We rent out robot welding cells to metal fabricators, run the service ourselves and pay for every repair.
We need a floor-mounted six-axis arc welding robot arm, complete with torch and wire feeder.

1. Volume is 1,000 arms a year. The product sits in the middle of the market, so cost matters, but so does every service visit.
2. Reach is 1,900 mm from the vertical axis to the wrist centre. Payload is 3 kg on the tool flange, torch included, centred up to 100 mm in front of it and 50 mm to the side.
3. Axis speeds, from the floor up, are 197, 190, 210, 410, 410 and 610°/s.
4. The arm turns ±180° on its base. Mechanical stops on the first three axes must hold it at full speed and load, as ISO 10218-1 asks.
5. It returns to a taught point within ±0.1 mm.
6. It welds with 1.2 mm wire under argon mixes, at 350 A and 60% duty. It takes our stock of M6 contact tips.
7. The torch cable must not catch on fixtures. The last 400 mm of arm before the wrist centre must pass a gap 180 mm wide.
8. It works among spatter and grinding dust.
9. Welding current must never find a way through the arm's structure or bearings.
10. It weighs at most 320 kg with feeder and torch, and can be lifted by crane. Our pedestals have four M16 anchors on a 335 mm square.
11. Our cabinets supply 200 V three-phase servo drives and 24 V for brakes, through two 40-contact heavy-duty plugs, size 16B.
12. Joint positions survive a power cut and a battery change. After a crash or a motor change, our fitters restore the arm on site without teaching its programs again.
13. The maker is a machine builder with machining, sheet metal and assembly of its own. It has the usual suppliers of castings, forgings, mouldings, gears and drives.

---

**What the arm must hold up**

The worst pose is stretched out level. With estimated masses (lower arm 33 kg, elbow 37, upper arm 18, wrist 2, feeder 7.5, payload 3) at their distances from the shoulder, gravity asks about 770 N m there. At the wrist's bend axis the payload is 300 mm out and up to 80 mm off: 3 × 9.81 × 0.31 = 9 N m, and the wrist adds about 2. The other hard case is a runaway into a stop at full speed.

**A serial arm with its motors out on the links**

The links are 760 and 970 long. The shoulder stands 150 forward and the roll axis 200 above the elbow: 150 + 760 + √(970² + 200²) = 1,900 mm.

The elbow could be driven by a rod from the shoulder. A parallelogram folds flat within 180°, and this elbow turns 235°. The motor therefore sits at the elbow. It weighs 4.7 kg and costs the shoulder 4.7 × 9.81 × 0.76 = 35 N m.

**Iron below, aluminium boxes above**

The base is grey iron and the turning head nodular iron. They don't load the shoulder, and iron is stiff and cheap. A crash may put 150 to 220 MPa into the head's neck. Grey iron, which breaks at 250, could snap there; EN-GJS-500-7 costs more, but yields only at 320. The moving links are A356-T6, because iron with the same walls would weigh 2.7 times as much.

The lower arm stands beside the roll axis, its middle 155 mm off. About 67 kg hangs on that offset, which twists the arm with some 100 N m when it lies level. An open channel is soft in torsion, so the arm is a closed box 65 deep with 10 mm walls. Its core is held through three holes, later plugged.

At 1,000 a year, sand casting suits these shapes. Die-casting tools of this size would not pay, and welded links would need more fitting work. At shoulder and elbow, the pilots of motor and reducer are cut in one set-up, so that the input gear runs true.

**Torque at the three large joints**

These joints have cycloidal reducers, which bear shock better than strain wave units. At 0.8 efficiency:

- Turn: 8.3 N m × 119.4 × 0.8 = 790 N m. The peak of 2,200 N m on about 156 kg m², rotor included, reaches full speed in a quarter of a second.
- Shoulder: 8.3 × 145.6 × 0.8 = 965 N m, against 770.
- Elbow: 2.9 × 121 × 0.8 = 280 N m, rated at 275. Upper arm, wrist and payload ask about 165 N m with the arm level, and somewhat more when it tilts down.

The reducers' own bearings carry the links.

**Room for the torch cable on the roll axis**

A cable outside the forearm is easy to change, but it swings and catches. Here an 18 mm power hose runs from the feeder straight through the roll axis, tube, fork and tool flange. That forbids a motor on the roll axis. A 750 W motor stands beside it and drives a hollow strain wave unit by a belt of 48 to 72 teeth. An aluminium sleeve of 40 bore keeps the cables off the fast input shaft.

The unit's seals and grease drag about 1.4 N m at its input. The rated 33 N m therefore asks (33/50 + 1.4)/1.5 = 1.4 N m of the motor's 2.39.

**Two flat motors in the fork**

Drive shafts nested through the forearm would fill the cable's way. The bend and twist motors therefore lie crosswise in the fork's belly, under the cable, with belts in the two cheeks. Over its covers the fork is 2 × (60 + 20) = 160 mm wide.

Bend goes through 20:30 teeth and a 50:1 strain wave unit: 0.32 × 75 × 0.7 = 17 N m, rated at 16, against 11. Twist goes through a 4:1 gearhead, a belt, mitre gears and a 17:70 spur pair, and is rated at 6 N m, against 1.5. Current limits hold its peak to 12 N m. An eccentric bush, a shim and a ground spacer set the backlash.

**A full turn that still ends on steel**

A fixed horn and dog would take 7° + 9° from each side and leave ±164°. The horn therefore stands on a slider in a curved track. It moves 17.5° each way, which restores ±180° with 1.5° to spare.

Stretched out at 197°/s, the arm brings ½ × 156 × 3.44² = 920 J. Urethane takes 5 J/cm³ at best, and the 14 cm³ slug in the track so only about 70 J. It cushions slow overruns. Behind it stand five steel rings a side, 24 across with 4 mm walls, which a crash flattens.

The shoulder (660 J) and elbow (160 J) land on aluminium cups whose walls fold. The shoulder cup has π × 27.5 × 2.5 = 216 mm² of wall, about 45 kN at yield. Held over 17 mm of its 30 mm free height, that would take about 750 J, but the load drops as the wall folds. Rings and cups are cheap and are renewed after a crash.

**Leads through the base, current off the frame**

The welding supply and the servo trunk rise side by side through the turn axis, in an acetal liner of 58 bore. The supply has six loose 16 mm² cores rather than one thick one, because they bear twist better. At 350 × √0.6 = 271 A, each carries 45 A.

The feeder stands on a 4 mm acetal plate with insulating bushes. The torch hangs on a 15 mm laminate flange that no screw or pin crosses.

**Bought and made**

Motors, reducers, belts, bearings, seals, mitre gears, feeder and shock sensor are bought. Shafts and seal rings are turned, the spur gears hobbed and ground, and sheet covers and brackets laser cut. Lip seals and O-rings shut the grease rooms, and NBR gaskets the fork's cheeks.

**Assembly and repair**

The cable tube and the turn's stop go into the base first. The head is lowered on and bolted from below. Turn motor, shoulder drive, lower arm, the prebuilt elbow and the prebuilt upper arm follow, then harnesses, torch and covers. Three M12 eyebolts (340 kg each) lift the robot.

Gauge pins at each joint find its encoder's zero after a motor change. A new battery is plugged in before the old one comes off. The turn's rings are the slow repair, because the head has to come off.

**Check against the brief**

- Volume: the processes suit 1,000 a year. Price: not costed. It must be worked out before release, with the service intervals of grease, belts and leads.
- Reach: met, 1,900 mm.
- Payload: met by calculation at every axis, on estimated masses. Roll bears the bent wrist's 11 N m with its 33.
- Speeds: met by calculation. The main motors need at most 4,610 of 5,000 rpm, the elbow's 4,240 of 5,000, roll's and bend's 5,130 of 6,000. The twist motor needs 5,840 of 6,000 when bend runs too.
- Turn of ±180°: missed in one region. With the lower arm far back, the welding loop sags below the base's box lid, so the controller must bar turn angles from −30° to −80° there. Before release, a tray on the turning head must carry the loop above the lid; its shape, clear of the lower arm in every pose, has to be worked out.
- Stops: missed at the elbow, to be tested at turn and shoulder. No ring or cup has been crushed yet. Before that, their energy must be worked out at the mean crushing load, with the motor still pushing; if it falls short, they must grow. The head's neck yields at 1.45 times the worst stress. The shoulder reducer's maker must confirm a brief radial load of about 47 kN. The elbow's stop boss may yield under a folding cup, and must be checked for cracks after a crash. Before release, it must be thickened until a folding cup leaves it below yield, as a broken stop frees the arm; the size has to be worked out, and may crowd the conduits. The model has neither the thicker boss nor the loop's tray yet.
- Repeatability: to be tested.
- Welding current: cables, welding socket and shock sensor are rated for it. The heat in the feeder's terminals and the air-cooled neck and the life of the twisting leads are to be tested. M6 tips: met.
- Torch cable: to be tested. It lies inside the arm except for some 75 mm behind the elbow and the stretch between the fork's cheeks, where it may bulge at full bend. Gap of 180 mm: met, 160.
- Spatter and dust: missed at the wrist motors, otherwise to be tested. The 18 mm hose leaves the fork's motor bay through a 24 mm grommet, so dust can reach the unsealed wrist motors. A close, soft seal there and at the roll sleeve's rear must be added.
- Insulation of the welding circuit: provided, to be tested on each arm.
- Mass: met at an estimated 289 kg, to be weighed. Crane lifting: seats provided, the folded lifting pose is to be tested. Anchors: met, four 18 mm holes on a 335 mm square.
- Cabinet plugs and supplies: they fit, with 38 and 30 of 40 contacts used. The main motors' contacts carry 15 A of their 16 at rated torque, so the plug's heating is to be tested.
- Positions through power cuts and battery changes: met by the backed-up encoders. A cell of about 8 Ah gives their 0.2 mA for over four years.
- Repair without new teaching: to be tested.

design.py (build123d, millimetres) builds the pieces and their assembly, and ends with product, the parts list, where each made piece names the folder of its shop programs. Its other words: bodies: what moves as one, the first standing still; joins: how the copies of a body hold; joints: a tree, each at 0 in the pose drawn; stops: copies that meet at the end of a range; couples: gears, screws, belts and cables; followers: pushed along until they touch; order: each copy with the way it comes from, and how far; show: about six seconds of the product at work; stands: false if it is held, hung or bolted down; mounted: what a wall, door or bench holds; slack: loose by nature, but captive; pushed: stays until it is moved on; yearly: how many are made in a year; spec: the ratings, loads, sizes and flows of such a product; turn: leaves its place by turning; drives: what moves each axis; tools: tool points with their payload; harnesses: wires and cables with their ends, holds and runs, cut to length; tolerances: datums, sizes and fits that matter, by piece. Part 1 of 6:

FILE: design.py
import functools
import math
from dataclasses import dataclass, replace

from build123d import *


X, Y, Z = Vector(1, 0, 0), Vector(0, 1, 0), Vector(0, 0, 1)


def ring(count, circle, start=0, centre=(0, 0)):
    return [polar(circle / 2, start + 360 * k / count, centre) for k in range(count)]


def groups(count, each, step, circle, start=0, centre=(0, 0)):
    return [polar(circle / 2, start + 360 * g / count + step * (k - (each - 1) / 2), centre) for g in range(count) for k in range(each)]


def polar(radius, angle, centre=(0, 0)):
    return centre[0] + radius * math.cos(math.radians(angle)), centre[1] + radius * math.sin(math.radians(angle))


def apart(first, second, gap):
    """The angle between two places, at the radii first and second, that are gap from each other."""
    return math.degrees(math.acos((first ** 2 + second ** 2 - gap ** 2) / (2 * first * second)))


def about(centre, spots, angle=0):
    return [polar(v, angle + 90, polar(u, angle, centre)) for u, v in spots]


def grid(us, vs):
    return [(u, v) for u in us for v in vs]


def oblong(u0, u1, v0, v1, radius=0):
    """The corners of a rectangle, for outline()."""
    return [(u0, v0, radius), (u1, v0, radius), (u1, v1, radius), (u0, v1, radius)]


def cushion(u0, u1, v0, v1, radius):
    """The corner circles of a rectangle, for wrap()."""
    return oblong(u0 + radius, u1 - radius, v0 + radius, v1 - radius, radius)


def at_x(x, spots):
    return [Vector(x, y, z) for y, z in spots]


def at_y(y, spots):
    return [Vector(x, y, z) for x, z in spots]


def at_z(z, spots):
    return [Vector(x, y, z) for x, y in spots]


def facing(origin, way, x_dir=None):
    """A place whose z points along way."""
    return Plane(Vector(origin), x_dir or (Y if abs(way.X) > 0.9 else X), way).location


# ---------------------------------------------------------------- axes and pose
SHOULDER_X, SHOULDER_Z = 150, 505
LOWER_ARM, ELBOW_RISE, UPPER_ARM = 760, 200, 970
WRIST_LENGTH, WRIST_OFFSET = 200, 30
SHOULDER_ANGLE, ELBOW_ANGLE, ROLL_ANGLE, BEND_ANGLE = -42, -4, -6, -8
TURN_RANGE, SHOULDER_RANGE, ELBOW_RANGE, OVERRUN = 180, (-110, 155), (-85, 150), 1.5  # the hard stops lie OVERRUN beyond each range

# Each link has x along it and y across; -y is the lower arm's side.
BASE = HEAD = Location()
LOWER = HEAD * Pos(SHOULDER_X, 0, SHOULDER_Z) * Rot(0, SHOULDER_ANGLE - 90, 0)
ELBOW = LOWER * Pos(LOWER_ARM, 0, 0) * Rot(0, 90 - ELBOW_ANGLE, 0)
TUBE = ELBOW * Pos(0, 0, ELBOW_RISE) * Rot(ROLL_ANGLE, 0, 0)
FORK = TUBE * Pos(UPPER_ARM, 0, 0)
WRIST = FORK * Rot(0, 90 - BEND_ANGLE, 0)

ALONG_X, ALONG_Y = facing((0, 0, 0), X), facing((0, 0, 0), Y)
SHOULDER_AXIS = facing((SHOULDER_X, 0, SHOULDER_Z), Y)
ELBOW_AXIS = facing((LOWER_ARM, 0, 0), Y)
ROLL_AXIS = facing((0, 0, ELBOW_RISE), X)
TWIST_AXIS = facing((0, 0, WRIST_OFFSET), X)
TOOL = WRIST * TWIST_AXIS * Pos(0, 0, WRIST_LENGTH)

# ---------------------------------------------------------------- general sizes
STOCK = 3  # on the machined faces of castings
DRAFT = 1.5
LEAD_IN = 0.5
PILOT_PLAY = 0.04  # off every spigot, journal and bearing ring that slips into its bore
RUNNING = 0.06  # between the parts of a bought unit
PRESS = 0.04  # on a ground seat that is pressed in; twice that on a turned one, half on a small one
CUP_OVERSIZE = 0.2  # of thin-walled plugs that are driven in
BEARING_FLOAT = 0.4  # one bearing locates each shaft of the wrist; the other stands so far off its shoulder
# ISO 4762: pitch, head diameter, key, clearance hole, counterbore, tap drill
METRIC = {3: (0.5, 5.5, 2.5, 3.4, 6.5, 2.5), 4: (0.7, 7, 3, 4.5, 8, 3.3), 5: (0.8, 8.5, 4, 5.5, 10, 4.2), 6: (1, 10, 5, 6.6, 11, 5),
          8: (1.25, 13, 6, 9, 15, 6.8), 10: (1.5, 16, 8, 11, 18, 8.5), 12: (1.75, 18, 10, 13.5, 20, 10.2)}
WASHERS = {4: (4.3, 9, 0.8), 5: (5.3, 10, 1), 6: (6.4, 18, 1.6), 8: (8.4, 16, 1.6), 10: (10.5, 20, 2)}  # ISO 7089, for M6 ISO 7093: bore, outside, thickness
KEYS = {2: (0.8, 1), 3: (1.2, 1.4), 5: (2, 2.3), 6: (2.5, 2.8)}  # DIN 6885, by width: height above the shaft, depth in the hub
REAMING, PIN_FLOOR = 0.2, 1.5  # the drill before a reamer is so much smaller, and goes so much deeper
DIAMOND = (0.36, 0.6)  # half diagonals of the flats on a diamond pin, as shares of its size
ARM_ZERO, WRIST_ZERO = 8, 4  # gauge pins that pass through both links of a joint at its zero: axes 1 to 3, axes 4 to 6


# ---------------------------------------------------------------- bought drive units
@dataclass(frozen=True)
class Servo:
    """Flange face on z = 0, shaft toward +z, sockets toward +x or on the rear end."""
    name: str
    side: float
    flange: float
    circle: float
    screw: int
    spigot: tuple  # diameter, height
    shaft: tuple  # diameter, length
    key: float
    lengths: tuple  # stator, brake, encoder
    cap: float
    grams: tuple  # stator, rotor, brake, encoder
    gearhead: float = 0
    sealed: bool = True  # round sockets, IP67

    @property
    def large(self):
        return self.side > 60

    @property
    def spots(self):
        return ring(4, self.circle, 45)

    @property
    def ends(self):
        return [-self.gearhead - sum(self.lengths[:k]) for k in range(4)]

    @property
    def sockets(self):
        """Mouth and way out of the power socket and of the encoder socket."""
        if self.sealed:
            return (Vector(self.side / 2 + 16, 0, self.ends[1] - self.lengths[1] / 2), X), (Vector(self.cap / 2 + 12, 0, self.ends[3] + self.lengths[2] / 2), X)
        return (Vector(9, 0, self.ends[3] - 2), -Z), (Vector(-9, 0, self.ends[3] - 2), -Z)


@dataclass(frozen=True)
class Reducer:
    """Flange seat on z = 0, output toward +z."""
    name: str
    ratio: float
    flange: tuple  # diameter, thickness
    body: tuple  # diameter, depth behind the seat
    output: tuple  # diameter, height of its face
    bore: float
    spots: list
    screw: int
    out_spots: list


MAIN_MOTOR = Servo("AC servo motor 200 V 2.6 kW, 8.3 N m and 15 A at 3000 rpm, 34 V per 1000 rpm, 5000 rpm at most, 130 flange, oil seal on the shaft, 24 V brake, absolute encoder", 130, 12, 145, 8, (110, 5), (22, 44), 6, (106, 38, 34), 84, (4900, 1900, 1500, 400))
ELBOW_MOTOR = Servo("AC servo motor 200 V 900 W, 2.9 N m and 5.2 A at 3000 rpm, 34 V per 1000 rpm, 5000 rpm at most, 100 flange, 24 V brake, absolute encoder", 100, 10, 115, 6, (80, 4), (16, 36), 5, (90, 34, 30), 68, (2600, 950, 850, 300))
ROLL_MOTOR = Servo("AC servo motor 200 V 750 W, 2.39 N m and 4.4 A at 3000 rpm, 6000 rpm at most, 80 flange, IP67, 24 V brake, absolute encoder", 80, 8, 90, 5, (70, 3), (19, 35), 6, (63, 25, 16), 52, (1500, 650, 550, 80))
BEND_MOTOR = Servo("flat AC servo motor 200 V 100 W, 0.32 N m, 6000 rpm at most, 60 flange, 24 V brake, absolute encoder", 60, 9, 70, 4, (50, 3), (8, 22), 2, (38, 18, 16), 46, (390, 140, 210, 60), sealed=False)
TWIST_MOTOR = replace(BEND_MOTOR, name="flat AC servo motor 200 V 100 W with planetary gearbox 4 to 1, 24 V brake, absolute encoder", gearhead=20)
GEARHEAD_RATIO = 4

TURN_REDUCER = Reducer("cycloidal reducer, hollow, size 100, 36.75 to 1, 980 N m", 36.75, (250, 24), (210, 20), (180, 50), 98, groups(2, 6, 26, 232), 10, ring(12, 140, 15))
SHOULDER_REDUCER = Reducer("cycloidal reducer, size 125, 145.6 to 1, 1225 N m", 145.6, (221, 22), (186, 24), (160, 46), 38, ring(16, 204, 11.25), 10, groups(3, 5, 20, 130))
ELBOW_REDUCER = Reducer("cycloidal reducer, size 42, 121 to 1, 412 N m", 121, (159, 18), (133, 18), (112, 50), 33, ring(16, 147, 11.25), 6, groups(3, 4, 25, 88, 60))
ROLL_REDUCER = Reducer("hollow-shaft strain wave reducer with output spigot, size 40, 50 to 1, 137 N m", 50, (170, 14), (140, 40), (118, 30), 56, ring(12, 158, 15), 6, ring(12, 88))
BEND_REDUCER = Reducer("strain wave reducer, flat unit 17 with input shaft, 50 to 1, 16 N m", 50, (79, 6), (63, 9), (40, 13), 13, ring(8, 71, 22.5), 3, ring(6, 24))
ROLL_INPUT = (64, 46, 55, 47)  # end diameter, bore, screw circle, length behind the seat
ROLL_REGISTER = (71, 5)  # the roll pulley's hub, and the depth of its H7 recess, which centres it on that end
SUN_FLANGE = (110, 96, 82)  # diameter, screw circle, spigot
SUN_BORE, SUMP, INPUT_GEAR, INPUT_SCREW = 72, 96, 52, 6
O_RING_CORD, O_RING_BACK = 3, 10
DECK_O_RING, DECK_GROOVE = (100, 3), (103, 4, 2.3)  # bore, cord; circle, width, depth
MOTOR_O_RING, MOTOR_GROOVE = (110, 2), (115.5, 1.5)  # bore, cord; diameter and depth of the step round the spigot
SEALING_WASHER = (6.2, 10, 1)  # DIN 7603, under the screw of each input gear

# Bearings and lip seals: bore, outside, width
ROLL_BEARING, WRIST_BEARING, FLANGE_BEARING, SHAFT_BEARING = (150, 176, 13), (30, 42, 7), (50, 66, 8), (8, 16, 5)
TRUNNION_BEARING, PLUG_BEARING = (10, 22, 6), (6, 15, 5)  # on either side of the cross shaft's mitre gear
TURN_SEAL, SHOULDER_SEAL, ELBOW_SEAL, WRIST_SEAL, FLANGE_SEAL = (70, 90, 10), (35, 52, 7), (30, 47, 7), (45, 62, 8), (60, 72, 7)

# Gears: module, pinion teeth, wheel teeth
TURN_GEARS, TWIST_GEARS, MITRE_GEARS = (2, 24, 78), (1, 17, 70), (1, 20, 20)
BACKLASH, TWIST_BACKLASH = 0.05, 0.01  # of a module, on each wheel; the twist gears are set to theirs by an eccentric bush, a shim and a spacer
MITRE_FACE, MITRE_HUB, MITRE_BACK, MITRE_SCREW = 5, 16, 18, 14.5

# Round-tooth belts: teeth of motor pulley, driven pulley and belt
BELT_PITCH, BELT_WIDTH, PULLEY_WIDTH = 3, 9, 12
ROLL_BELT, BEND_BELT, TWIST_BELT = (48, 72, 117), (20, 30, 232), (20, 60, 304)


def pitch_radius(teeth):
    return teeth * BELT_PITCH / (2 * math.pi)


def belt_span(belt):
    free = (belt[2] - (belt[0] + belt[1]) / 2) * BELT_PITCH
    return (free + math.sqrt(free ** 2 - 8 * (pitch_radius(belt[1]) - pitch_radius(belt[0])) ** 2)) / 4


def belt_lean(belt):
    return math.degrees(math.asin((pitch_radius(belt[1]) - pitch_radius(belt[0])) / belt_span(belt)))


def belt_places(link, motor, driven, way, belt):
    """Where the belt and its two pulleys lie, with their grooves on its teeth."""
    loop, top = link * facing(motor, way, (driven - motor).normalized()), 90 + belt_lean(belt)
    run = belt_span(belt) * math.cos(math.radians(belt_lean(belt))) / BELT_PITCH
    return loop, loop * Rot(0, 0, top + 180 / belt[0]), loop * Pos(belt_span(belt), 0) * Rot(0, 0, top + (run % 1 - 0.5) * 360 / belt[1])


def gear_span(gears):
    return gears[0] * (gears[1] + gears[2]) / 2


# ---------------------------------------------------------------- base
FOOT, FOOT_HEIGHT, ANCHOR_SQUARE, ANCHOR_HOLE, ANCHOR_FACE = 375, 22, 335, 18, 34
ANCHORS = grid(*[(-ANCHOR_SQUARE / 2, ANCHOR_SQUARE / 2)] * 2)
FOOT_DOWELS, FOOT_DOWEL = grid((-132,), (-170, 170)), 12
DRUM, DRUM_HEIGHT, DRUM_ROOM = 384, 172, 336
DECK_UNDER, DECK_TOP, DECK_FACE = 118, 150, 236
BOX_REAR, BOX_FRONT, BOX_HALF, BOX_TOP, BOX_WALL = -316, -208, 95, 222, 14
BOX_MOUTH = (-70, 70, 48, 202)  # behind the panel
BOX_HATCH = (-294, -230, -66, 66)
BOX_PLINTH = (7, 140)  # the box's lower part stands proud of its sides: by so much at the foot, up to this height
CABLE_TUBE = (70, 62, 142)  # outside, bore, length
TUBE_LINER = (58, 4)  # bore, and height of its rounded lip
SUMP_DRAIN, SUMP_HOLE, SUMP_PLUG = (43, 132), 8, (14, 1.5, 10)  # radius and height of the corner of the drain; DIN 906 thread, pitch and length
# The turn stop is a slider in a curved track: the head's dog pushes it against a buffer, so that the axis keeps its full turn.
# The buffer cushions a slow overrun; a crash flattens the row of steel rings behind it, which are then renewed
TRACK_RADIUS, TRACK_WIDTH, TRACK_FLOOR, TRACK_TOP, TRACK_ANGLE, TRACK_PLAY = 155, 30, 136, 160, -110, 0.3
TURN_BUFFER = (TRACK_WIDTH, 12, TRACK_TOP - TRACK_FLOOR)  # outside, bore and height; the keeper shuts it in, and it swells into its bore and the room beside it
CRUSH_RING, CRUSH_RINGS = (24, 16, 23.5), 5  # outside, bore and height, and so many a side; flattened, they spread to the track's width
SLIDER_HALF, HORN_HALF, TURN_DOG_HALF, BUFFER_GIVE = 26, 7, 9, 24  # degrees
HORN_WIDTH, HORN_TOP, TURN_DOG, KEEPER_WIDTH, KEEPER_SHEET = 20, 196, (142, 176, 178), 57, 8  # the dog: inner and outer radius, underside
SLIDER_TRAVEL = TURN_RANGE + OVERRUN - 180 + HORN_HALF + TURN_DOG_HALF
BUFFER_ANGLE = SLIDER_HALF + SLIDER_TRAVEL + math.degrees(math.asin(TURN_BUFFER[0] / 2 / TRACK_RADIUS))
# The buffer holds the rings against each other along the track's outer wall, and the last one in its round end
RING_RADIUS = TRACK_RADIUS + (TRACK_WIDTH - CRUSH_RING[0]) / 2
FIRST_RING = BUFFER_ANGLE + apart(TRACK_RADIUS, RING_RADIUS, (TURN_BUFFER[0] + CRUSH_RING[0]) / 2)
RING_ANGLES = [FIRST_RING + k * apart(RING_RADIUS, RING_RADIUS, CRUSH_RING[0]) for k in range(CRUSH_RINGS - 1)]
LAST_RING = RING_ANGLES[-1] + apart(RING_RADIUS, TRACK_RADIUS, CRUSH_RING[0])
TRACK_HALF = LAST_RING - apart(TRACK_RADIUS, TRACK_RADIUS, RING_RADIUS - TRACK_RADIUS)
TURN_BUFFER_SPOTS, TRACK_ENDS = [[polar(TRACK_RADIUS, TRACK_ANGLE + side * angle) for side in (-1, 1)] for angle in (BUFFER_ANGLE, TRACK_HALF)]
CRUSH_RING_SPOTS = [polar(radius, TRACK_ANGLE + side * angle) for radius, angle in [*grid([RING_RADIUS], RING_ANGLES), (TRACK_RADIUS, LAST_RING)] for side in (-1, 1)]
KEEPER_HALF = TRACK_HALF + 11
KEEPER_SPOTS = [polar(TRACK_RADIUS + off, TRACK_ANGLE + side * angle) for side in (-1, 1) for off, angle in grid((-22, 22), (8, 24, 44, 70, 98))]
TURN_ZERO, ZERO_DEPTH = polar(160, 12), 10

# ---------------------------------------------------------------- turning head
SKIRT, SKIRT_BOTTOM, SKIRT_TOP, SKIRT_ROOM = 400, 176, 210, 364
CROWN, CROWN_SHOULDER, CROWN_TOP = 356, 238, 262
TURN_SEAT, TURN_FACE = DECK_TOP + TURN_REDUCER.output[1], 258
TURN_GEAR_Z, TURN_GEAR_FACE, GEAR_ROOM, GEAR_ROOM_TOP = 224, 18, 176, 246
TURN_MOTOR_AT, TURN_MOTOR_Z = (0, gear_span(TURN_GEARS)), 270
HEAD_FACE, HEAD_BACK, HEAD_BARREL = -118, -50, 254
# Neck sections: height, rear, front, near face, open far side, rear and front radius
NECK = [(222, -122, 160, -152, 0, 112, 124), (262, -112, 174, -134, 0, 94, 108), (310, -106, 197, -123, -6, 70, 66), (355, -100, 207, -118, -22, 54, 54),
        (385, -72, 216, -116, -35, 48, 50), (420, 4, 232, -113, -45, 44, 48), (500, 70, 266, -111, -56, 40, 40)]
NECK_WALL, NECK_REAR_WALLS = 18, (18, 18, 18, 24, 44, 42, 20)  # measured level, so more where the neck's back slopes
NECK_WEB, NECK_WEB_Y = [(-78, 345, 20), (44, 432, 10), (64, 572, 20), (10, 468, 100)], (-57, -41)  # from the neck's back up to the barrel
GLAND_AT, GLAND_Y, GLAND, GLAND_BOSS = (-22, 288), -106, (42, 16), (62, -114, -100)  # the boss inside the wall: diameter, from, to
HEAD_LUG = [(112, 630, 14), (96, 590, 20), (132, 598, 20)]
NECK_RIB, NECK_RIB_X = [(-170, 216), (-120, 216), (-108, 340), (-118, 340, 4), (-146, 266, 60), (-170, 236, 12)], (72, 88)
CROWN_FIXTURE_SPOTS = [polar(160, angle) for angle in (30, 55, 125, 136)]
CROWN_PAD_AT, CROWN_PAD, CROWN_PAD_TOP = polar(140, -48), 68, 249  # beside the rib's foot
# Three seats for DIN 580 eyebolts M12 (340 kg each) lie round the centre of gravity: two bosses on the crown, and the top of the shoulder barrel
LIFT_SPOTS, LIFT_BOSS, LIFT_Z = [polar(150, angle) for angle in (150, 215)], 38, 256
LIFT_TOP, LIFT_FACE, EYEBOLT_SHANK = (153, -84, SHOULDER_Z + HEAD_BARREL / 2 - 3), 32, 20.5
LIFT_FLAT = [(LIFT_TOP[0] + x, LIFT_TOP[2] + 10, 10) for x in (LIFT_FACE + 10, -LIFT_FACE / 2)]
BUFFER, SHOULDER_BUFFER = (20, 20, 6, 8), (30, 33, 10, 14)  # of elbow and shoulder: diameter, height, thread and length of the stud
BUFFER_WALL, SHOULDER_BUFFER_WALL, CUP_FLOOR = 2, 2.5, 3  # both are cups whose wall folds in a crash
STUD_RELIEF = {6: (4.4, 2), 10: (7.7, 3)}  # by thread: diameter and width of the undercut

# ---------------------------------------------------------------- lower arm
ARM_INNER, ARM_PARTING, ARM_OUTER, ARM_EDGE = -123, -131, -188, 22
SHOULDER_HUB, ELBOW_HUB, WAIST = 122, 80, 52
ARM_OUTLINE = [(0, 0, SHOULDER_HUB), (225, -WAIST - 150, -150), (490, -WAIST - 400, -400), (LOWER_ARM, 0, ELBOW_HUB), (490, WAIST + 400, -400), (225, WAIST + 150, -150)]
# A closed box between the hubs; its core is held through three holes in the inner wall, which are plugged
ARM_WALL, DOG_WALL, DOG_WALL_END = 10, 18, 272
ARM_HOLLOW = [(158, -38, 16), *[(u, v, r - ARM_WALL) for u, v, r in ARM_OUTLINE[1:3]], (636, -39, 16), (636, 39, 16), *[(u, v, r - ARM_WALL) for u, v, r in ARM_OUTLINE[4:]], (158, 38, 16)]
CORE_HOLES, CORE_PLUG = grid((310, 455, 600), (0,)), (40, 7)  # DIN 443: diameter, height
EDGE_LUGS, EDGE_LUG_TOP = [(177, -71, 32), (253, -61, 32), (317, -61, 32), (474, -60, 32), (581, -69, 80)], -164  # middle, face and length of each
# A dog on the inner wall carries two crush buffers, which are renewed after a crash; they land on flats of the neck's rear and front wall
DOG_NOSE, DOG_END, DOG_RAMP, DOG_RAKE, DOG_CORNER, DOG_FILLET = (173, 2), 246, 40, 24, 9, 8
DOG_BUFFER_Y, DOG_TOP, DOG_TAPER, STOP_LAND = -90, -66, 12, 50
LAND_PAD, LAND_WALL = (60, 140), 22  # a cone inside the neck backs each flat: its diameters, and the wall that it leaves
DOG_HEEL = polar(DOG_RAMP, -DOG_RAKE, DOG_NOSE)
DOG = [(*spot, DOG_CORNER) for spot in ((DOG_END, DOG_NOSE[1]), DOG_NOSE, DOG_HEEL, (DOG_END, DOG_HEEL[1]))]
DOG_SEATS = [(polar(DOG_CORNER, normal, spot), normal) for spot, normal in (((DOG_END - DOG_RAMP / 2, DOG_NOSE[1]), 90), (polar(DOG_RAMP / 2, -DOG_RAKE, DOG_NOSE), -90 - DOG_RAKE))]
DOG_ANGLES = [limit - side * OVERRUN for side, limit in zip((1, -1), SHOULDER_RANGE)]
SHOULDER_ZERO, ELBOW_ZERO = (130, 39), 88
CABLE_COVER = (146, 534, 48, 44)  # from, to, half width, height
TRUNK_CONDUIT, CONDUIT, CONDUIT_PITCH, CONDUIT_RISE = 34.5, 24, 36, 21  # one round the shoulder, two round the elbow
CONDUIT_LANES, CLAMP_BLOCK, CLAMP_SUNK, CLAMP_SPOTS = (-CONDUIT_PITCH / 2, CONDUIT_PITCH / 2), (72, 22, 41), 6, (grid((0,), (-27, 27)), [(0, 0)])
CONDUIT_CLAMP_X, CLAMP_PLATE_X, CLAMP_PLATE = (159, 522), (214, 482), (64, 90)
PLATE_SPOTS = [(-20, -36), (12, 36)]
FIXTURE_HOLE = 8
ARM_POSTS = [(x + way * u, v) for x, way in zip(CLAMP_PLATE_X, (1, -1)) for u, v in PLATE_SPOTS]

# ---------------------------------------------------------------- elbow housing
ELBOW_BARREL, ELBOW_FACE, ELBOW_SEAT, ELBOW_MOTOR_Y, ELBOW_MOTOR_ROOM = 198, -118, -96, -40, 144
ROLL_BARREL, ROLL_NOSE, ROLL_REAR, ROLL_FRONT = 224, 202, 25, 166
ROLL_SEAT, ROLL_WALL, ROLL_BEARING_X, BELT_ROOM = 100, 82, 144, 170
ROLL_RETAINER, ROLL_MOUTH = 41, 144  # the retainer is the housing's nose, and reaches over the arm tube's flange; its mouth passes the tube
ROLL_FLOAT = 0.2  # the reducer sets the shaft's place, so the bearing's outer ring may float so far each way
HOOD_SEAT, HOOD_TOP, HOOD_WALL, CHIN_FACE = -112, -168, 5, 94
# Sections of the roll barrel, whose flat near side runs out into the round nose: x, diameter, near face, upper and lower radius
BARREL_SECTIONS = [(ROLL_REAR - 7, ROLL_BARREL, -120, 12, 12), (70, 221, -120, 12, 12), (110, 215, -120, 22, 14), (138, 210, -118, 52, 26), (156, 206, -109, 82, 62), (ROLL_FRONT + 7, 198, -98.5, 94, 94)]
FLANK_ROOT = [(0, 0, 94), (90, 62, 20), (90, 170, 20), (51, 180, 30), (-11, 128, -30)]
CHIN = [(20, 20, 50), (98, -10, 30), (168, 98, 34), (168, 116, 32), (45, 122, 26)]
# The chin runs out in the flank under the hood's tip: y, and the circles of that section
CHIN_SECTIONS = {0: CHIN,
                 -22: [(20, 22, 46), (95, -5, 31), (161, 95, 35), (158, 115, 31), (46, 122, 25)],
                 -48: [(20, 30, 34), (80, 10, 31), (146, 89, 37), (136, 122, 33), (48, 122, 24)],
                 -80: [(20, 40, 20), (60, 26, 27), (133, 86, 34), (122, 142, 32), (50, 122, 23)],
                 -120: [(20, 46, 12), (48, 34, 22), (127, 85, 31), (116, 148, 31), (52, 122, 22)]}
ROLL_LUG = [(122, 292, 5), (161, 290, 4), (153, 306, 8), (127, 314, 5)]  # over the nose's dowel
CHIN_ROOM = [(104, 24, 12), (156, 84, 14), (132, 93, 12), (45, 97, 8), (45, 86, 8), (0, 0, -84)]
FLANK_ROOM, FLANK_ROOM_END = [(104, 30, 12), (132, 83, 20), (62, 91, 12)], [(114, 72, 12), (130, 84, 19), (96, 90, 12)]
HOOD_ROOT = [(129, 95, 30), (104, 272, 36), (58, 279, 30), (55, 205, 27)]
HOOD_CROWN = [(112, 140, 26), (98, 273, 28), (64, 275, 27), (63, 212, 25)]
HOOD_EDGE, HOOD_LUG_TOP = 18, -159
HOOD_LAND, HOOD_LUG = [(136, 84, 34), (121, 282, 38), (52, 286, 38), (55, 205, 36), (77, 122, 11), (97, 115, -5)], [(37, 297, 10), (54, 281, 14)]
HOOD_CLAMP, HOOD_CLAMP_ANGLE = (61, 149), 27
OUTLET_AT, OUTLET_TILT, OUTLET_THICK, OUTLET_SLIT = (16, 27), 55, 16, 12  # aims the conduits over the lower arm's edge
OUTLET_HEAD = about(OUTLET_AT, [(OUTLET_THICK / 2, -16), (OUTLET_THICK / 2, 17), (-OUTLET_THICK / 2, 17), (-OUTLET_THICK / 2, -22)], -OUTLET_TILT)
OUTLET_SECTION = [(OUTLET_HEAD[3][0], 0), (OUTLET_HEAD[0][0], 0), *[(*spot, radius) for spot, radius in zip(OUTLET_HEAD, (8.5, 2, 2, 2))]]
TUNNEL_AT, TUNNEL = (130, 88), 32
REAR_PORT_AT, REAR_PORT = (56, 95), 32
FEEDER_PAD_X, FEEDER_PAD_SIDES = -106, (-90, 12)
FEEDER_PAD = [(FEEDER_PAD_X + 6, 58, 12), (-70, 34, 12), (-30, 78, 12), (FEEDER_PAD_X + 6, 88, 12)]
PAD_FIXTURE_SPOT = (-84, 78)
# A boss on the housing backs two crush buffers, on which the lower arm's flanks land flat; they give 9 degrees before the arm reaches the hood's tip, and are then renewed
FLANK_LEAN, STOP_LEVERS, STOP_TOP, STOP_BUFFER_Y = 6.6, (68, 72), -154, -138
STOP_NORMALS = [side * (90 - FLANK_LEAN + OVERRUN) - 90 - limit for side, limit in zip((1, -1), ELBOW_RANGE)]
STOP_SEATS = [polar(lever, normal - side * 90, polar(ELBOW_HUB + BUFFER[1], normal)) for side, normal, lever in zip((1, -1), STOP_NORMALS, STOP_LEVERS)]
STOP_BOSS, STOP_BOSS_SPOTS = [(59, 93, 6), (101, 85, 6), (100, 119, 6), (80, 134, -10), (44, 160, 6), (32, 130, 6)], [(91, 92), (74, 100)]
STOP_BOSS_TOP = [*STOP_BOSS[:3], (66, 130, -10), (38, 143, 6), STOP_BOSS[-1]]  # its back slopes away under the conduits
HOOD_NOTCH = (60, 106, 76, 130, 6)  # the boss reaches in under the hood's side
ROLL_MOTOR_ANGLE = 135
ROLL_MOTOR_AT = polar(belt_span(ROLL_BELT), ROLL_MOTOR_ANGLE, (0, ELBOW_RISE))
REAR_PLATE, MOTOR_PLATE, ROLL_PLATE_SHEET = 8, 4, 6
ROLL_MOTOR_X = ROLL_REAR - REAR_PLATE - ROLL_PLATE_SHEET
MOTOR_PLATE_SPOTS, MOTOR_SLOT = [(-40, 0), (40, 0), (0, 40)], 3
ROLL_PLATE_SPOTS, ROLL_PLATE_EDGE = [(0, -47), (0, 47), (-47, 0)], 41
BELT_WAY, BELT_COVER_SPOTS, BELT_COVER_HALF = [(*ROLL_MOTOR_AT, 27), (0, ELBOW_RISE, 50)], [polar(59, angle) for angle in (55, 150)], 66
ROLL_PULLEY_X = 31
ROLL_SLEEVE, ROLL_WEB_X = (44, 40, 8, 153), 147  # outside, bore, from, to
END_BUSH = (5, 3)  # socket depth and lip of the bushes on the mouths of both cable ways

# ---------------------------------------------------------------- upper arm
ROLL_OUTPUT_X = ROLL_SEAT + ROLL_REDUCER.output[1]
TUBE_REAR, TUBE_FRONT, TUBE_FLANGE, TUBE_FLANGE_THICK, TUBE_END_WALL = 175, 480, 170, 10, 16
TUBE_SECTION, TUBE_CORNER, TUBE_WALL = (-59, 59, -58, 66), 42, 7
TUBE_PILOT, FORK_PILOT, FORK_THROAT, FORK_CIRCLE = 106, 62, 50, 80
FORK_SPOTS = ring(6, FORK_CIRCLE)
TUBE_COLLAR, TUBE_END_FACE, BACK_FACE = 140, 96, 6  # screw seats behind both ends
TUBE_PAD_Z, TUBE_HATCH, TUBE_WINDOW = -62, (222, 476, 34), (252, 440, 18)  # from, to, half width
TUBE_CIRCLE, NOSE_CIRCLE = 154, 188  # the gauge pin goes through the retainer into the flange, between two of its screws
FORK_ROOT, FORK_HALF, FORK_TIP, FORK_WALL = TUBE_FRONT - UPPER_ARM, 60, 49, 6
CHEEK = [(0, 0, FORK_TIP), (-232, 1028, -1000), (-452, 22, 24), (-452, -38, 24), (-414, -67, 28), (-285, 105, 200)]
SLOT_START, SLOT_WIDENS, SLOT_HALF, SLOT_NEAR, SLOT_FAR = -262, -125, 30, -49, 38
BAY_HALF, BAY_WALL, GROMMET_Z, GROMMET = 44, 8, -2, (24, 32, 38, 3)  # the torch cable leaves the closed motor bay by a grommet: bore, hole, lip, its thickness
BEND_ZERO = (36, 14)  # in the wrist body's near ear
MOTOR_SEAT, TRUNNION_SEAT, BEND_SEAT, PULLEY_Y = 52, -55, 47, 62
WRIST_MOTOR_Z, MOTOR_WINDOW = -52, (66, 63)
BEND_MOTOR_AT, TWIST_MOTOR_AT = [(-math.sqrt(belt_span(belt) ** 2 - WRIST_MOTOR_Z ** 2), WRIST_MOTOR_Z) for belt in (BEND_BELT, TWIST_BELT)]
FORK_TIES = [(-428, -4), (-424, 14)]
TIE_HOLES = [(x, z + side) for x, z in FORK_TIES for side in (-4.5, 4.5)]
GASKET = 0.5
COVER_HEIGHT, COVER_WALL, COVER_LEAN, COVER_EDGE, COVER_RIM = 20, 4, 8, 11, 5
COVER_SPOTS = [(-52, 34), (-52, -50), (-170, 22), (-170, -70), (-290, 21), (-440, 36), (-252, -84), (-467, -42)]

# ---------------------------------------------------------------- wrist and torch
NEAR_EAR, FAR_EAR, EAR_RADIUS = (-47, -16), (24, 36), 29
WRIST_BARREL, BARREL_REAR, BARREL_FACE, CABLE_BORE = 92, 115, 168, 40
WRIST_SHAFT_Y = -math.sqrt(gear_span(TWIST_GEARS) ** 2 - WRIST_OFFSET ** 2)
SHAFT_AXIS = facing((0, WRIST_SHAFT_Y, 0), X)
SHAFT_LOBE, SHAFT_PASSAGE, PINION_ROOM, WHEEL_ROOM = 31, 17, 22, 76
MITRE_ROOM, MITRE_ROOM_FLOOR, EAR_PLUG, EAR_SCREW_SEAT = 40, -20, 32, 28
PLUG_COLLAR, PLUG_LENGTH = (35, 1), 6.5
SHAFT_BEARING_X = (22, 169)
TWIST_GEAR_X, TWIST_GEAR_FACE = 156, 10
CAP_THICK, RETAINER_SPIGOT, RETAINER_THICK, NIP = 15.8, 2, 13, 0.2  # the spigot bears on the outer ring while the retainer is still NIP off the cap
ECCENTRIC, ECCENTRIC_STEM, ECCENTRIC_THROW, ECCENTRIC_SLOT, ECCENTRIC_SCREW = (19, 8), 8, 0.15, 1.5, 12  # diameter and length
TWIST_ZERO = polar(45, 164)
FLANGE_PILOT, FLANGE_CIRCLE = 45, 52  # tool flange: 45 H7 and six M4
TRUNNION = (64, 6, 44)  # flange diameter and thickness, pilot
GUIDE = (53, 46, 18, 10)  # collar, seat, collar length, seat length
GUIDE_BEAD = (46.8, 3)  # snaps in behind the seat
MOUNT, MOUNT_LENGTH, SENSOR, SENSOR_LENGTH = 88, 58, 80, 50
MOUNT_FLUTES, MOUNT_FLUTE = ring(4, 94, 20), 10
INSULATING_FLANGE, INSERT = (84, 50, 15), (6, 8)  # outside, bore, thickness; outer thread and length of its inserts
NECK_NUT_Z, NECK_NUT_LENGTH, NUT_FLATS, SENSOR_NOSE, NECK_COLLAR = 117, 41, 36, 14, (24, 9)
NECK_KEY, THRUST_RING, NECK_O_RING, NECK_O_RING_Z = (4, 3), (28, 3), (16, 2), 124  # width and height; outside and thickness; bore and cord
TORCH_NECK, TORCH_WALL, TORCH_START, TORCH_STRAIGHT, TORCH_RADIUS, TORCH_ANGLE, TORCH_END = 16, 3.5, 96, 117, 80, 31, 44
NECK_SLEEVE = 19
NECK_LEAD_IN = 1  # on both ends of the tube; it eases the neck through the O-ring
NOZZLE, NOZZLE_LENGTH = 21, 84
NECK_END = Pos(0, -TORCH_RADIUS, TORCH_STRAIGHT) * Rot(TORCH_ANGLE, 0, 0) * Pos(0, TORCH_RADIUS, TORCH_END)
TORCH_HEAD = TOOL * Pos(0, 0, TORCH_START) * NECK_END
DIFFUSER_LENGTH, TIP_LENGTH = 84, 34

# ---------------------------------------------------------------- seats and bores
SHOULDER_OUTPUT_Y, ELBOW_OUTPUT_Y = HEAD_FACE - SHOULDER_REDUCER.output[1], ELBOW_SEAT - ELBOW_REDUCER.output[1]
BEND_OUTPUT_Y = BEND_SEAT - BEND_REDUCER.output[1]
TURN_MOTOR_BORE = [(MOTOR_GROOVE[0], TURN_MOTOR_Z - MOTOR_GROOVE[1]), (MAIN_MOTOR.spigot[0], TURN_MOTOR_Z - 6), (58, TURN_GEAR_Z - 2.5)]
POST_PAD, POST_Z, POST_FACE_END, POST_SPOTS = cushion(-186, -76, -50, 10, 22), 296, -112, grid((-162, -132), (-22,))
REAR_FACE_FOOT, HATCH_TOP, TUNNEL_DEPTH, REAR_PORT_X = 114, 132, 26, (-15, 49)
# At shoulder and elbow the motor's pilot goes right through the wall, so that it and the motor's seat are cut together with the reducer's pilot; a ring behind it carries the lip seal
SHOULDER_WALL, ELBOW_WALL, SHOULDER_MOTOR_SEAT, ELBOW_MOTOR_SEAT, SEAT_RELIEF = 22, 20, 178, 136, 1
SEAL_RING_STEP, SEAL_RING_LENGTH = 2, 14
GLAND_BORES = [(GLAND[0], GLAND_Y), (GLAND[0] - 4, GLAND_BOSS[2] + 4)]
CHEEK_FLOOR = 56
BAY = [(-466, -40, 10), (-428, -88, 10), (SLOT_START - BAY_WALL, -87, 8), (SLOT_START - BAY_WALL, 21, 3), (-340, 26, 100), (-466, 38, 10)]
MOTOR_PLATE_SEAT = [(-34, -33, 6), (34, -33, 6), (52, -8, 6), (52, 10, 6), (12, 50, 6), (-12, 50, 6), (-52, 10, 6), (-52, -8, 6)]
EAR = [(0, 0, EAR_RADIUS), (116, -2, 14), (122, 20, 16)]
SHAFT_BORES = [(PINION_ROOM, TWIST_GEAR_X - 3), (SHAFT_PASSAGE, SHAFT_BEARING_X[0] + 8), (SHAFT_BEARING[1], SHAFT_BEARING_X[0] - BEARING_FLOAT), (13, 12)]
WRIST_SEAL_X = TWIST_GEAR_X - 4 - WRIST_SEAL[2]
BARREL_BORES = [(WHEEL_ROOM, TWIST_GEAR_X - 3), (WRIST_SEAL[1], WRIST_SEAL_X), (GUIDE[1] + 4, BARREL_REAR - 2 + GUIDE[3]), (GUIDE[1], BARREL_REAR - 3)]
EAR_BORES = [(WRIST_BEARING[1], NEAR_EAR[0] + WRIST_BEARING[2] + BEARING_FLOAT), (MITRE_ROOM, MITRE_ROOM_FLOOR), (PLUG_COLLAR[0], MITRE_ROOM_FLOOR + PLUG_COLLAR[1]), (EAR_PLUG, EAR_SCREW_SEAT)]
ROLL_BORES = [(ROLL_BEARING[1], ROLL_BEARING_X - ROLL_FLOAT), (ROLL_REDUCER.flange[0] + 1, ROLL_SEAT)]

# ---------------------------------------------------------------- sheet metal, feeder and electrics
PANEL, LID, HATCH, COVER_SHEET, BRACKET_SHEET, POST_SHEET, CLAMP_SHEET = 4, 2, 2, 2, 6, 5, 3
SHELF_Z, INSULATOR, BUSH_FLANGE, FEEDER_FOOT = 50, 4, (20, 3), (-254, -132, -76, -4)
FEEDER_DISC_AT, FEEDER_DISC, FEEDER_FACE = (-155, 172), 146, -98
FEEDER_MOTOR_AT, FEEDER_MOTOR, FEEDER_MOTOR_TOP = (-133, -48), 72, 440
FEEDER_OUTLET_X, FEEDER_INLET_X = -70, -270
FEED_ROLLS = grid((-205, -150), (ELBOW_RISE - 20, ELBOW_RISE + 20))
FEEDER_MOTOR_FOOT, FEEDER_SPIGOT, VALVE_BLOCK = 250, 40, (-78, 6, -36, -8, 130, 176)
JUNCTION_BOX = (VALVE_BLOCK[0], -34, -96, VALVE_BLOCK[2] + 4, 168, 208)
FEEDER_TERMINAL = (-16, 6, -52, -37, 151, 171)  # on a bar of the frame
FEEDER_MOTOR_PROFILE = [(0, FEEDER_MOTOR_FOOT - 20), (FEEDER_SPIGOT, FEEDER_MOTOR_FOOT - 20, -LEAD_IN), (FEEDER_SPIGOT, FEEDER_MOTOR_FOOT),
                        (FEEDER_MOTOR, FEEDER_MOTOR_FOOT, 2), (FEEDER_MOTOR, FEEDER_MOTOR_TOP - 34), (FEEDER_MOTOR + 3, FEEDER_MOTOR_TOP - 33), (FEEDER_MOTOR + 3, FEEDER_MOTOR_TOP, 8), (0, FEEDER_MOTOR_TOP)]
WELD_BUNDLE, BATTERY = 19, (26, 50)
TRUNKS = (18, 13)  # the arm harness before and after its branches to the head's motors
REAR_BUNDLES, REAR_PITCH = (6, 8), 12  # power, encoder; two of each
CLIP_REACH, CLIP_TAB, CLIP_BAND = 11, 1.6, 2.5
CONDUIT_RIB = 1.5  # so wide, and so much off the bore; it lies in a groove of the conduit
GREASE_THREAD, RING_TERMINAL = 5.5, 1
# On the rear panel
HEAVY_SOCKETS, HEAVY_SPOTS, HEAVY_WINDOW = grid((-40, 40), (146,)), grid((-16, 16), (-51.5, 51.5)), (35, 82)  # size 16B; 23 is left between their levers
SOCKET_FLANGE, SOCKET_EARS = 4, 18
WELD_SOCKET, FEEDER_SOCKET, GAS_SOCKET = ROUND_SOCKETS = [(0, 64, 24), (-49, 64, 20), (49, 64, 14)]
# Under the lid
LID_AT, BOARD_AT, BATTERY_CLIP_AT = ((BOX_HATCH[0] + BOX_HATCH[1]) / 2, 0), (0, 30), (0, -18)
BOARD, BOARD_SPOTS, BOARD_HOLE, STANDOFF = (54, 60, 1.6), grid((-22, 22), (-25, 25)), 3.2, (4.2, 8)


def clip_centre(size):
    return size / 2 + CLIP_REACH, 0, size / 2 + CLIP_BAND


# ---------------------------------------------------------------- screw patterns
@dataclass(frozen=True, eq=False)
class Screws:
    """Screws at spots on a joint face of a link; they hold what is grip thick, with their heads toward way."""
    link: Location
    spots: list
    way: Vector
    size: int
    length: float
    grip: float
    through: float = 0  # the thickness of a wall that is tapped right through
    washer: bool = False
    painted: bool = False

    pitch = property(lambda self: METRIC[self.size][0])
    clearance = property(lambda self: METRIC[self.size][3])
    counterbore = property(lambda self: WASHERS[self.size][1] + 1 if self.washer else METRIC[self.size][4])
    stack = property(lambda self: self.grip + (WASHERS[self.size][2] if self.washer else 0))
    tap_drill = property(lambda self: METRIC[self.size][5])
    thread_depth = property(lambda self: self.through or math.ceil(self.length - self.stack + 1.5 * self.pitch))
    drill_depth = property(lambda self: math.ceil(self.thread_depth + 2 * self.pitch))
    heads = property(lambda self: [spot + self.way * self.grip for spot in self.spots])
    kind = property(lambda self: f"M{self.size}x{self.length}" + " painted" * self.painted)


@dataclass(frozen=True, eq=False)
class Dowels:
    """ISO 2338 pins at spots on a joint face: pressed into the piece behind it, and half their length proud toward way."""
    link: Location
    spots: list
    way: Vector
    size: int = 4
    length: int = 10

    depth = property(lambda self: self.length / 2 + 0.5)
    places = property(lambda self: [self.link * facing(spot - self.way * self.length / 2, self.way) for spot in self.spots])


def outward(angle):
    """The direction at an angle in a sketch in (x, z)."""
    return at_y(0, [polar(1, angle)])[0]


SHOULDER_AT, ROLL_AT, TWIST_AT = (SHOULDER_X, SHOULDER_Z), (0, ELBOW_RISE), (0, WRIST_OFFSET)
TURN_UNIT = HEAD * facing((0, 0, TURN_SEAT), -Z)
SHOULDER_UNIT = HEAD * facing((SHOULDER_X, HEAD_FACE, SHOULDER_Z), -Y)
SHOULDER_OUTPUT = LOWER * facing((0, HEAD_FACE, 0), -Y)
ELBOW_UNIT = ELBOW * facing((0, ELBOW_SEAT, 0), -Y)
ELBOW_OUTPUT = LOWER * facing((LOWER_ARM, ELBOW_SEAT, 0), -Y)
ROLL_UNIT = ELBOW * ROLL_AXIS * Pos(0, 0, ROLL_SEAT)
ROLL_OUTPUT = TUBE * ALONG_X * Pos(0, 0, ROLL_SEAT)
BEND_UNIT, BEND_OUTPUT = [link * facing((0, BEND_SEAT, 0), -Y) for link in (FORK, WRIST)]
TURN_DRIVE = HEAD * facing((*TURN_MOTOR_AT, TURN_MOTOR_Z), -Z, -X)
SHOULDER_DRIVE = HEAD * facing((SHOULDER_X, HEAD_BACK, SHOULDER_Z), -Y, -X)
ELBOW_DRIVE = ELBOW * facing((0, ELBOW_MOTOR_Y, 0), -Y, -X)
ROLL_DRIVE = ELBOW * facing((ROLL_MOTOR_X, *ROLL_MOTOR_AT), X) * Rot(0, 0, ROLL_MOTOR_ANGLE + 180)
ROLL_CASE = ROLL_DRIVE * Rot(0, 0, 90)  # its sockets look up and to the far side

BELT_COVER_PLACE = ELBOW * ROLL_AXIS * Pos(0, 0, ROLL_REAR - REAR_PLATE) * Rot(0, 0, ROLL_MOTOR_ANGLE)
BEND_DRIVE = FORK * facing(*at_y(MOTOR_SEAT, [BEND_MOTOR_AT]), Y, -X)
TWIST_DRIVE = FORK * facing(*at_y(-MOTOR_SEAT, [TWIST_MOTOR_AT]), -Y)
PANEL_PLACE = BASE * facing((BOX_REAR, 0, 0), -X, -Y)
LID_PLACE = BASE * facing((*LID_AT, BOX_TOP), Z, -X)
BOARD_PLACE = LID_PLACE * facing((*BOARD_AT, LID - STANDOFF[1]), -Z)
COVER_TOP = ARM_OUTER - CABLE_COVER[3]
POST_TOP, PLATE_TOP = COVER_TOP + COVER_SHEET, COVER_TOP - CLAMP_SHEET
ROLL_LOOP, ROLL_PINION, ROLL_WHEEL = belt_places(ELBOW, *at_x(ROLL_PULLEY_X, [ROLL_MOTOR_AT, ROLL_AT]), X, ROLL_BELT)
BEND_LOOP, BEND_PINION, BEND_WHEEL = belt_places(FORK, *at_y(PULLEY_Y, [BEND_MOTOR_AT, (0, 0)]), Y, BEND_BELT)
TWIST_LOOP, TWIST_PINION, TWIST_WHEEL = belt_places(FORK, *at_y(-PULLEY_Y, [TWIST_MOTOR_AT, (0, 0)]), -Y, TWIST_BELT)
ROLL_HUB = ROLL_SEAT - ROLL_INPUT[3] - ROLL_PULLEY_X
CROSS_SHAFT = TWIST_WHEEL * Pos(0, 0, -PULLEY_Y - WRIST_SHAFT_Y)
CROSS_TURN = WRIST.x_axis.direction.get_signed_angle(CROSS_SHAFT.x_axis.direction, CROSS_SHAFT.z_axis.direction)
SHAFT_TURN = 180 + 180 / MITRE_GEARS[1] - CROSS_TURN % (360 / MITRE_GEARS[1])
WRIST_SHAFT = WRIST * SHAFT_AXIS * Rot(0, 0, SHAFT_TURN)
MESH_ANGLE = math.degrees(math.atan2(WRIST_OFFSET, -WRIST_SHAFT_Y))
ECCENTRIC_AT = polar(ECCENTRIC_THROW, MESH_ANGLE - 90, (WRIST_SHAFT_Y, -WRIST_OFFSET))  # in the cap; the bush is drawn in the middle of its setting
CAP_PLACE = WRIST * TWIST_AXIS * Pos(0, 0, BARREL_FACE)
RETAINER_X = BARREL_FACE + CAP_THICK + NIP
SENSOR_Z = MOUNT_LENGTH + INSULATING_FLANGE[2]

PANEL_SCREWS = Screws(BASE, at_x(BOX_REAR, grid((-79, 79), (44, 122, 200))), -X, 5, 12, PANEL)
LID_SCREWS = Screws(BASE, at_z(BOX_TOP, grid((-296, -228), (-80, 80))), Z, 4, 10, LID)
TURN_OUTPUT_SCREWS = Screws(BASE, at_z(DECK_TOP, TURN_REDUCER.out_spots), -Z, 12, 50, DECK_TOP - DECK_UNDER)
TURN_CASE_SCREWS = Screws(HEAD, at_z(TURN_SEAT, TURN_REDUCER.spots), -Z, 10, 40, TURN_REDUCER.flange[1])
TURN_WHEEL_SCREWS = Screws(HEAD * Pos(0, 0, TURN_GEAR_Z), at_z(0, ring(6, SUN_FLANGE[1])), Z, 5, 20, 12)
TURN_MOTOR_SCREWS = Screws(HEAD, at_z(TURN_MOTOR_Z, about(TURN_MOTOR_AT, MAIN_MOTOR.spots)), Z, 8, 25, MAIN_MOTOR.flange)
POST_SCREWS = Screws(HEAD, at_z(POST_Z, POST_SPOTS), Z, 6, 16, POST_SHEET)
SHOULDER_CASE_SCREWS = Screws(HEAD, at_y(HEAD_FACE, about(SHOULDER_AT, SHOULDER_REDUCER.spots)), -Y, 10, 40, SHOULDER_REDUCER.flange[1])
SHOULDER_MOTOR_SCREWS = Screws(HEAD, at_y(HEAD_BACK, about(SHOULDER_AT, MAIN_MOTOR.spots)), Y, 8, 25, MAIN_MOTOR.flange)
KEEPER_SCREWS = Screws(BASE, at_z(TRACK_TOP, KEEPER_SPOTS), Z, 6, 20, KEEPER_SHEET)
CROWN_EYES, BARREL_EYE = [Screws(HEAD, spots, Z, 12, EYEBOLT_SHANK, 0) for spots in (at_z(LIFT_Z, LIFT_SPOTS), [Vector(LIFT_TOP)])]  # the eyebolts come out before the robot runs
SHOULDER_OUTPUT_SCREWS = Screws(LOWER, at_y(SHOULDER_OUTPUT_Y, SHOULDER_REDUCER.out_spots), -Y, 10, 30, 12, washer=True, painted=True)
ELBOW_OUTPUT_SCREWS = Screws(LOWER, at_y(ELBOW_OUTPUT_Y, about((LOWER_ARM, 0), ELBOW_REDUCER.out_spots)), -Y, 8, 45, 32, washer=True, painted=True)
ARM_CLAMP_SCREWS = Screws(LOWER, at_y(ARM_OUTER, [spot for x, spots in zip(CONDUIT_CLAMP_X, CLAMP_SPOTS) for spot in about((x, 0), spots)]), -Y, 5, 45, CLAMP_BLOCK[2] - CLAMP_SUNK, ARM_WALL + 1)
CLAMP_PLATE_SCREWS = Screws(LOWER, at_y(POST_TOP, ARM_POSTS[::2]), -Y, 5, 16, POST_TOP - PLATE_TOP)
ARM_CLIP_SCREWS = Screws(LOWER, at_y(POST_TOP, ARM_POSTS[1::2]), -Y, 5, 16, POST_TOP - PLATE_TOP + CLIP_TAB)
ELBOW_CASE_SCREWS = Screws(ELBOW, at_y(ELBOW_SEAT, ELBOW_REDUCER.spots), -Y, 6, 30, ELBOW_REDUCER.flange[1])
ELBOW_MOTOR_SCREWS = Screws(ELBOW, at_y(ELBOW_MOTOR_Y, ELBOW_MOTOR.spots), Y, 6, 20, ELBOW_MOTOR.flange)
SHOULDER_BUFFERS = [Screws(LOWER, at_y(DOG_BUFFER_Y, [seat]), (outward(normal) + Y * math.tan(math.radians(DOG_TAPER))).normalized(), *SHOULDER_BUFFER[2:], 0) for seat, normal in DOG_SEATS]
STOP_LANDS = [Pos(SHOULDER_X, 0, SHOULDER_Z) * Rot(0, angle - 90, 0) * facing(stud.spots[0] + stud.way * SHOULDER_BUFFER[1], -stud.way) for angle, stud in zip(DOG_ANGLES, SHOULDER_BUFFERS)]
ELBOW_BUFFERS = [Screws(ELBOW, at_y(STOP_BUFFER_Y, [spot]), -outward(normal), *BUFFER[2:], 0) for spot, normal in zip(STOP_SEATS, STOP_NORMALS)]
STOP_BOSS_SCREWS = Screws(ELBOW, at_y(STOP_TOP, STOP_BOSS_SPOTS), -Y, 4, 6, 0)  # they keep spatter out of two threads for the user's hose clip
ROLL_RETAINER_SCREWS = Screws(ELBOW, at_x(ROLL_FRONT, ring(6, NOSE_CIRCLE, 0, ROLL_AT)), X, 3, 12, 4)
BELT_COVER_SCREWS = Screws(ELBOW, at_x(ROLL_REAR - REAR_PLATE, about(ROLL_AT, [(u, side * v) for side in (1, -1) for u, v in BELT_COVER_SPOTS], ROLL_MOTOR_ANGLE)), -X, 4, 8, HATCH, REAR_PLATE)
ROLL_CASE_SCREWS = Screws(ELBOW, at_x(ROLL_SEAT, about(ROLL_AT, ROLL_REDUCER.spots)), X, 6, 25, ROLL_REDUCER.flange[1])
REAR_PLATE_SCREWS = Screws(ELBOW, at_x(ROLL_REAR, [polar(98, a, ROLL_AT) for a in (-42, 15, 75, 175, 222)]), -X, 5, 20, REAR_PLATE)
HOOD_SCREWS = Screws(ELBOW, at_y(HOOD_SEAT, [HOOD_LUG[0][:2], (104, 282), (116, 200)]), -Y, 5, 55, 45, painted=True)
HOOD_CLAMP_SCREW = Screws(ELBOW, at_y(HOOD_SEAT, [HOOD_CLAMP]), -Y, 5, 16, 6)
ELBOW_HATCH_SCREWS = Screws(ELBOW, at_y(CHIN_FACE, [(100, -6), (182, 96), (110, 122), (36, 122)]), Y, 4, 10, HATCH, painted=True)
BRACKET_SCREWS = Screws(ELBOW, at_x(FEEDER_PAD_X, [(-70, 84), (-50, 74), (-30, 74), (-10, 84)]), -X, 6, 16, BRACKET_SHEET)
FEEDER_SCREWS = Screws(ELBOW, at_z(SHELF_Z + INSULATOR, grid((-212, -144), (-66, -14))), -Z, 6, 30, BRACKET_SHEET + INSULATOR + BUSH_FLANGE[1], washer=True)
PRESSURE_STUD, LATCH_STUD, VALVE_STUD = FEEDER_STUDS = [Screws(ELBOW, [Vector(spot)], way, 8, 10, 0) for spot, way in (((-260, 0, 302), Z), ((FEEDER_INLET_X - 6, 0, 278), -X), ((VALVE_BLOCK[0], -22, 152), X))]
ROLL_OUTPUT_SCREWS = Screws(TUBE, at_x(ROLL_OUTPUT_X, ROLL_REDUCER.out_spots), X, 6, 25, ROLL_WEB_X - ROLL_OUTPUT_X)
ROLL_PULLEY_SCREWS = Screws(ROLL_WHEEL, at_z(ROLL_HUB, ring(6, ROLL_INPUT[2])), -Z, 4, 30, ROLL_HUB)
ROLL_PLATE_SCREWS = Screws(ELBOW, at_x(ROLL_REAR - REAR_PLATE, about(ROLL_MOTOR_AT, ROLL_PLATE_SPOTS, ROLL_MOTOR_ANGLE + 180)), -X, 4, 12, ROLL_PLATE_SHEET, REAR_PLATE)
ROLL_MOTOR_SCREWS = Screws(ROLL_DRIVE, at_z(0, ROLL_MOTOR.spots), -Z, ROLL_MOTOR.screw, 14, ROLL_MOTOR.flange, ROLL_PLATE_SHEET, washer=True)
BEND_MOTOR_SCREWS, TWIST_MOTOR_SCREWS = [Screws(drive, at_z(0, BEND_MOTOR.spots), Z, 4, 10, MOTOR_PLATE) for drive in (BEND_DRIVE, TWIST_DRIVE)]
TUBE_SCREWS = Screws(TUBE, at_x(TUBE_REAR, groups(4, 2, 30, TUBE_CIRCLE)), X, 6, 20, TUBE_FLANGE_THICK)
TUBE_HATCH_SCREWS = Screws(TUBE, at_z(TUBE_PAD_Z, grid((236, 346, 456), (-26, 26))), -Z, 4, 10, HATCH, painted=True)
FORK_SCREWS, TUBE_END_SCREWS = [Screws(link, at_x(x, FORK_SPOTS), -X, 8, 30, TUBE_END_WALL) for link, x in ((FORK, FORK_ROOT), (TUBE, TUBE_FRONT))]
NEAR_COVER_SCREWS, FAR_COVER_SCREWS = [Screws(FORK, at_y(side * FORK_HALF, COVER_SPOTS), Y * side, 4, 16, 8, painted=True) for side in (-1, 1)]
BEND_PLATE_SCREWS = Screws(FORK, at_y(MOTOR_SEAT, about(BEND_MOTOR_AT, MOTOR_PLATE_SPOTS)), Y, 4, 12, MOTOR_PLATE)
TWIST_PLATE_SCREWS = Screws(FORK, at_y(-MOTOR_SEAT, about(TWIST_MOTOR_AT, MOTOR_PLATE_SPOTS)), -Y, 4, 12, MOTOR_PLATE)
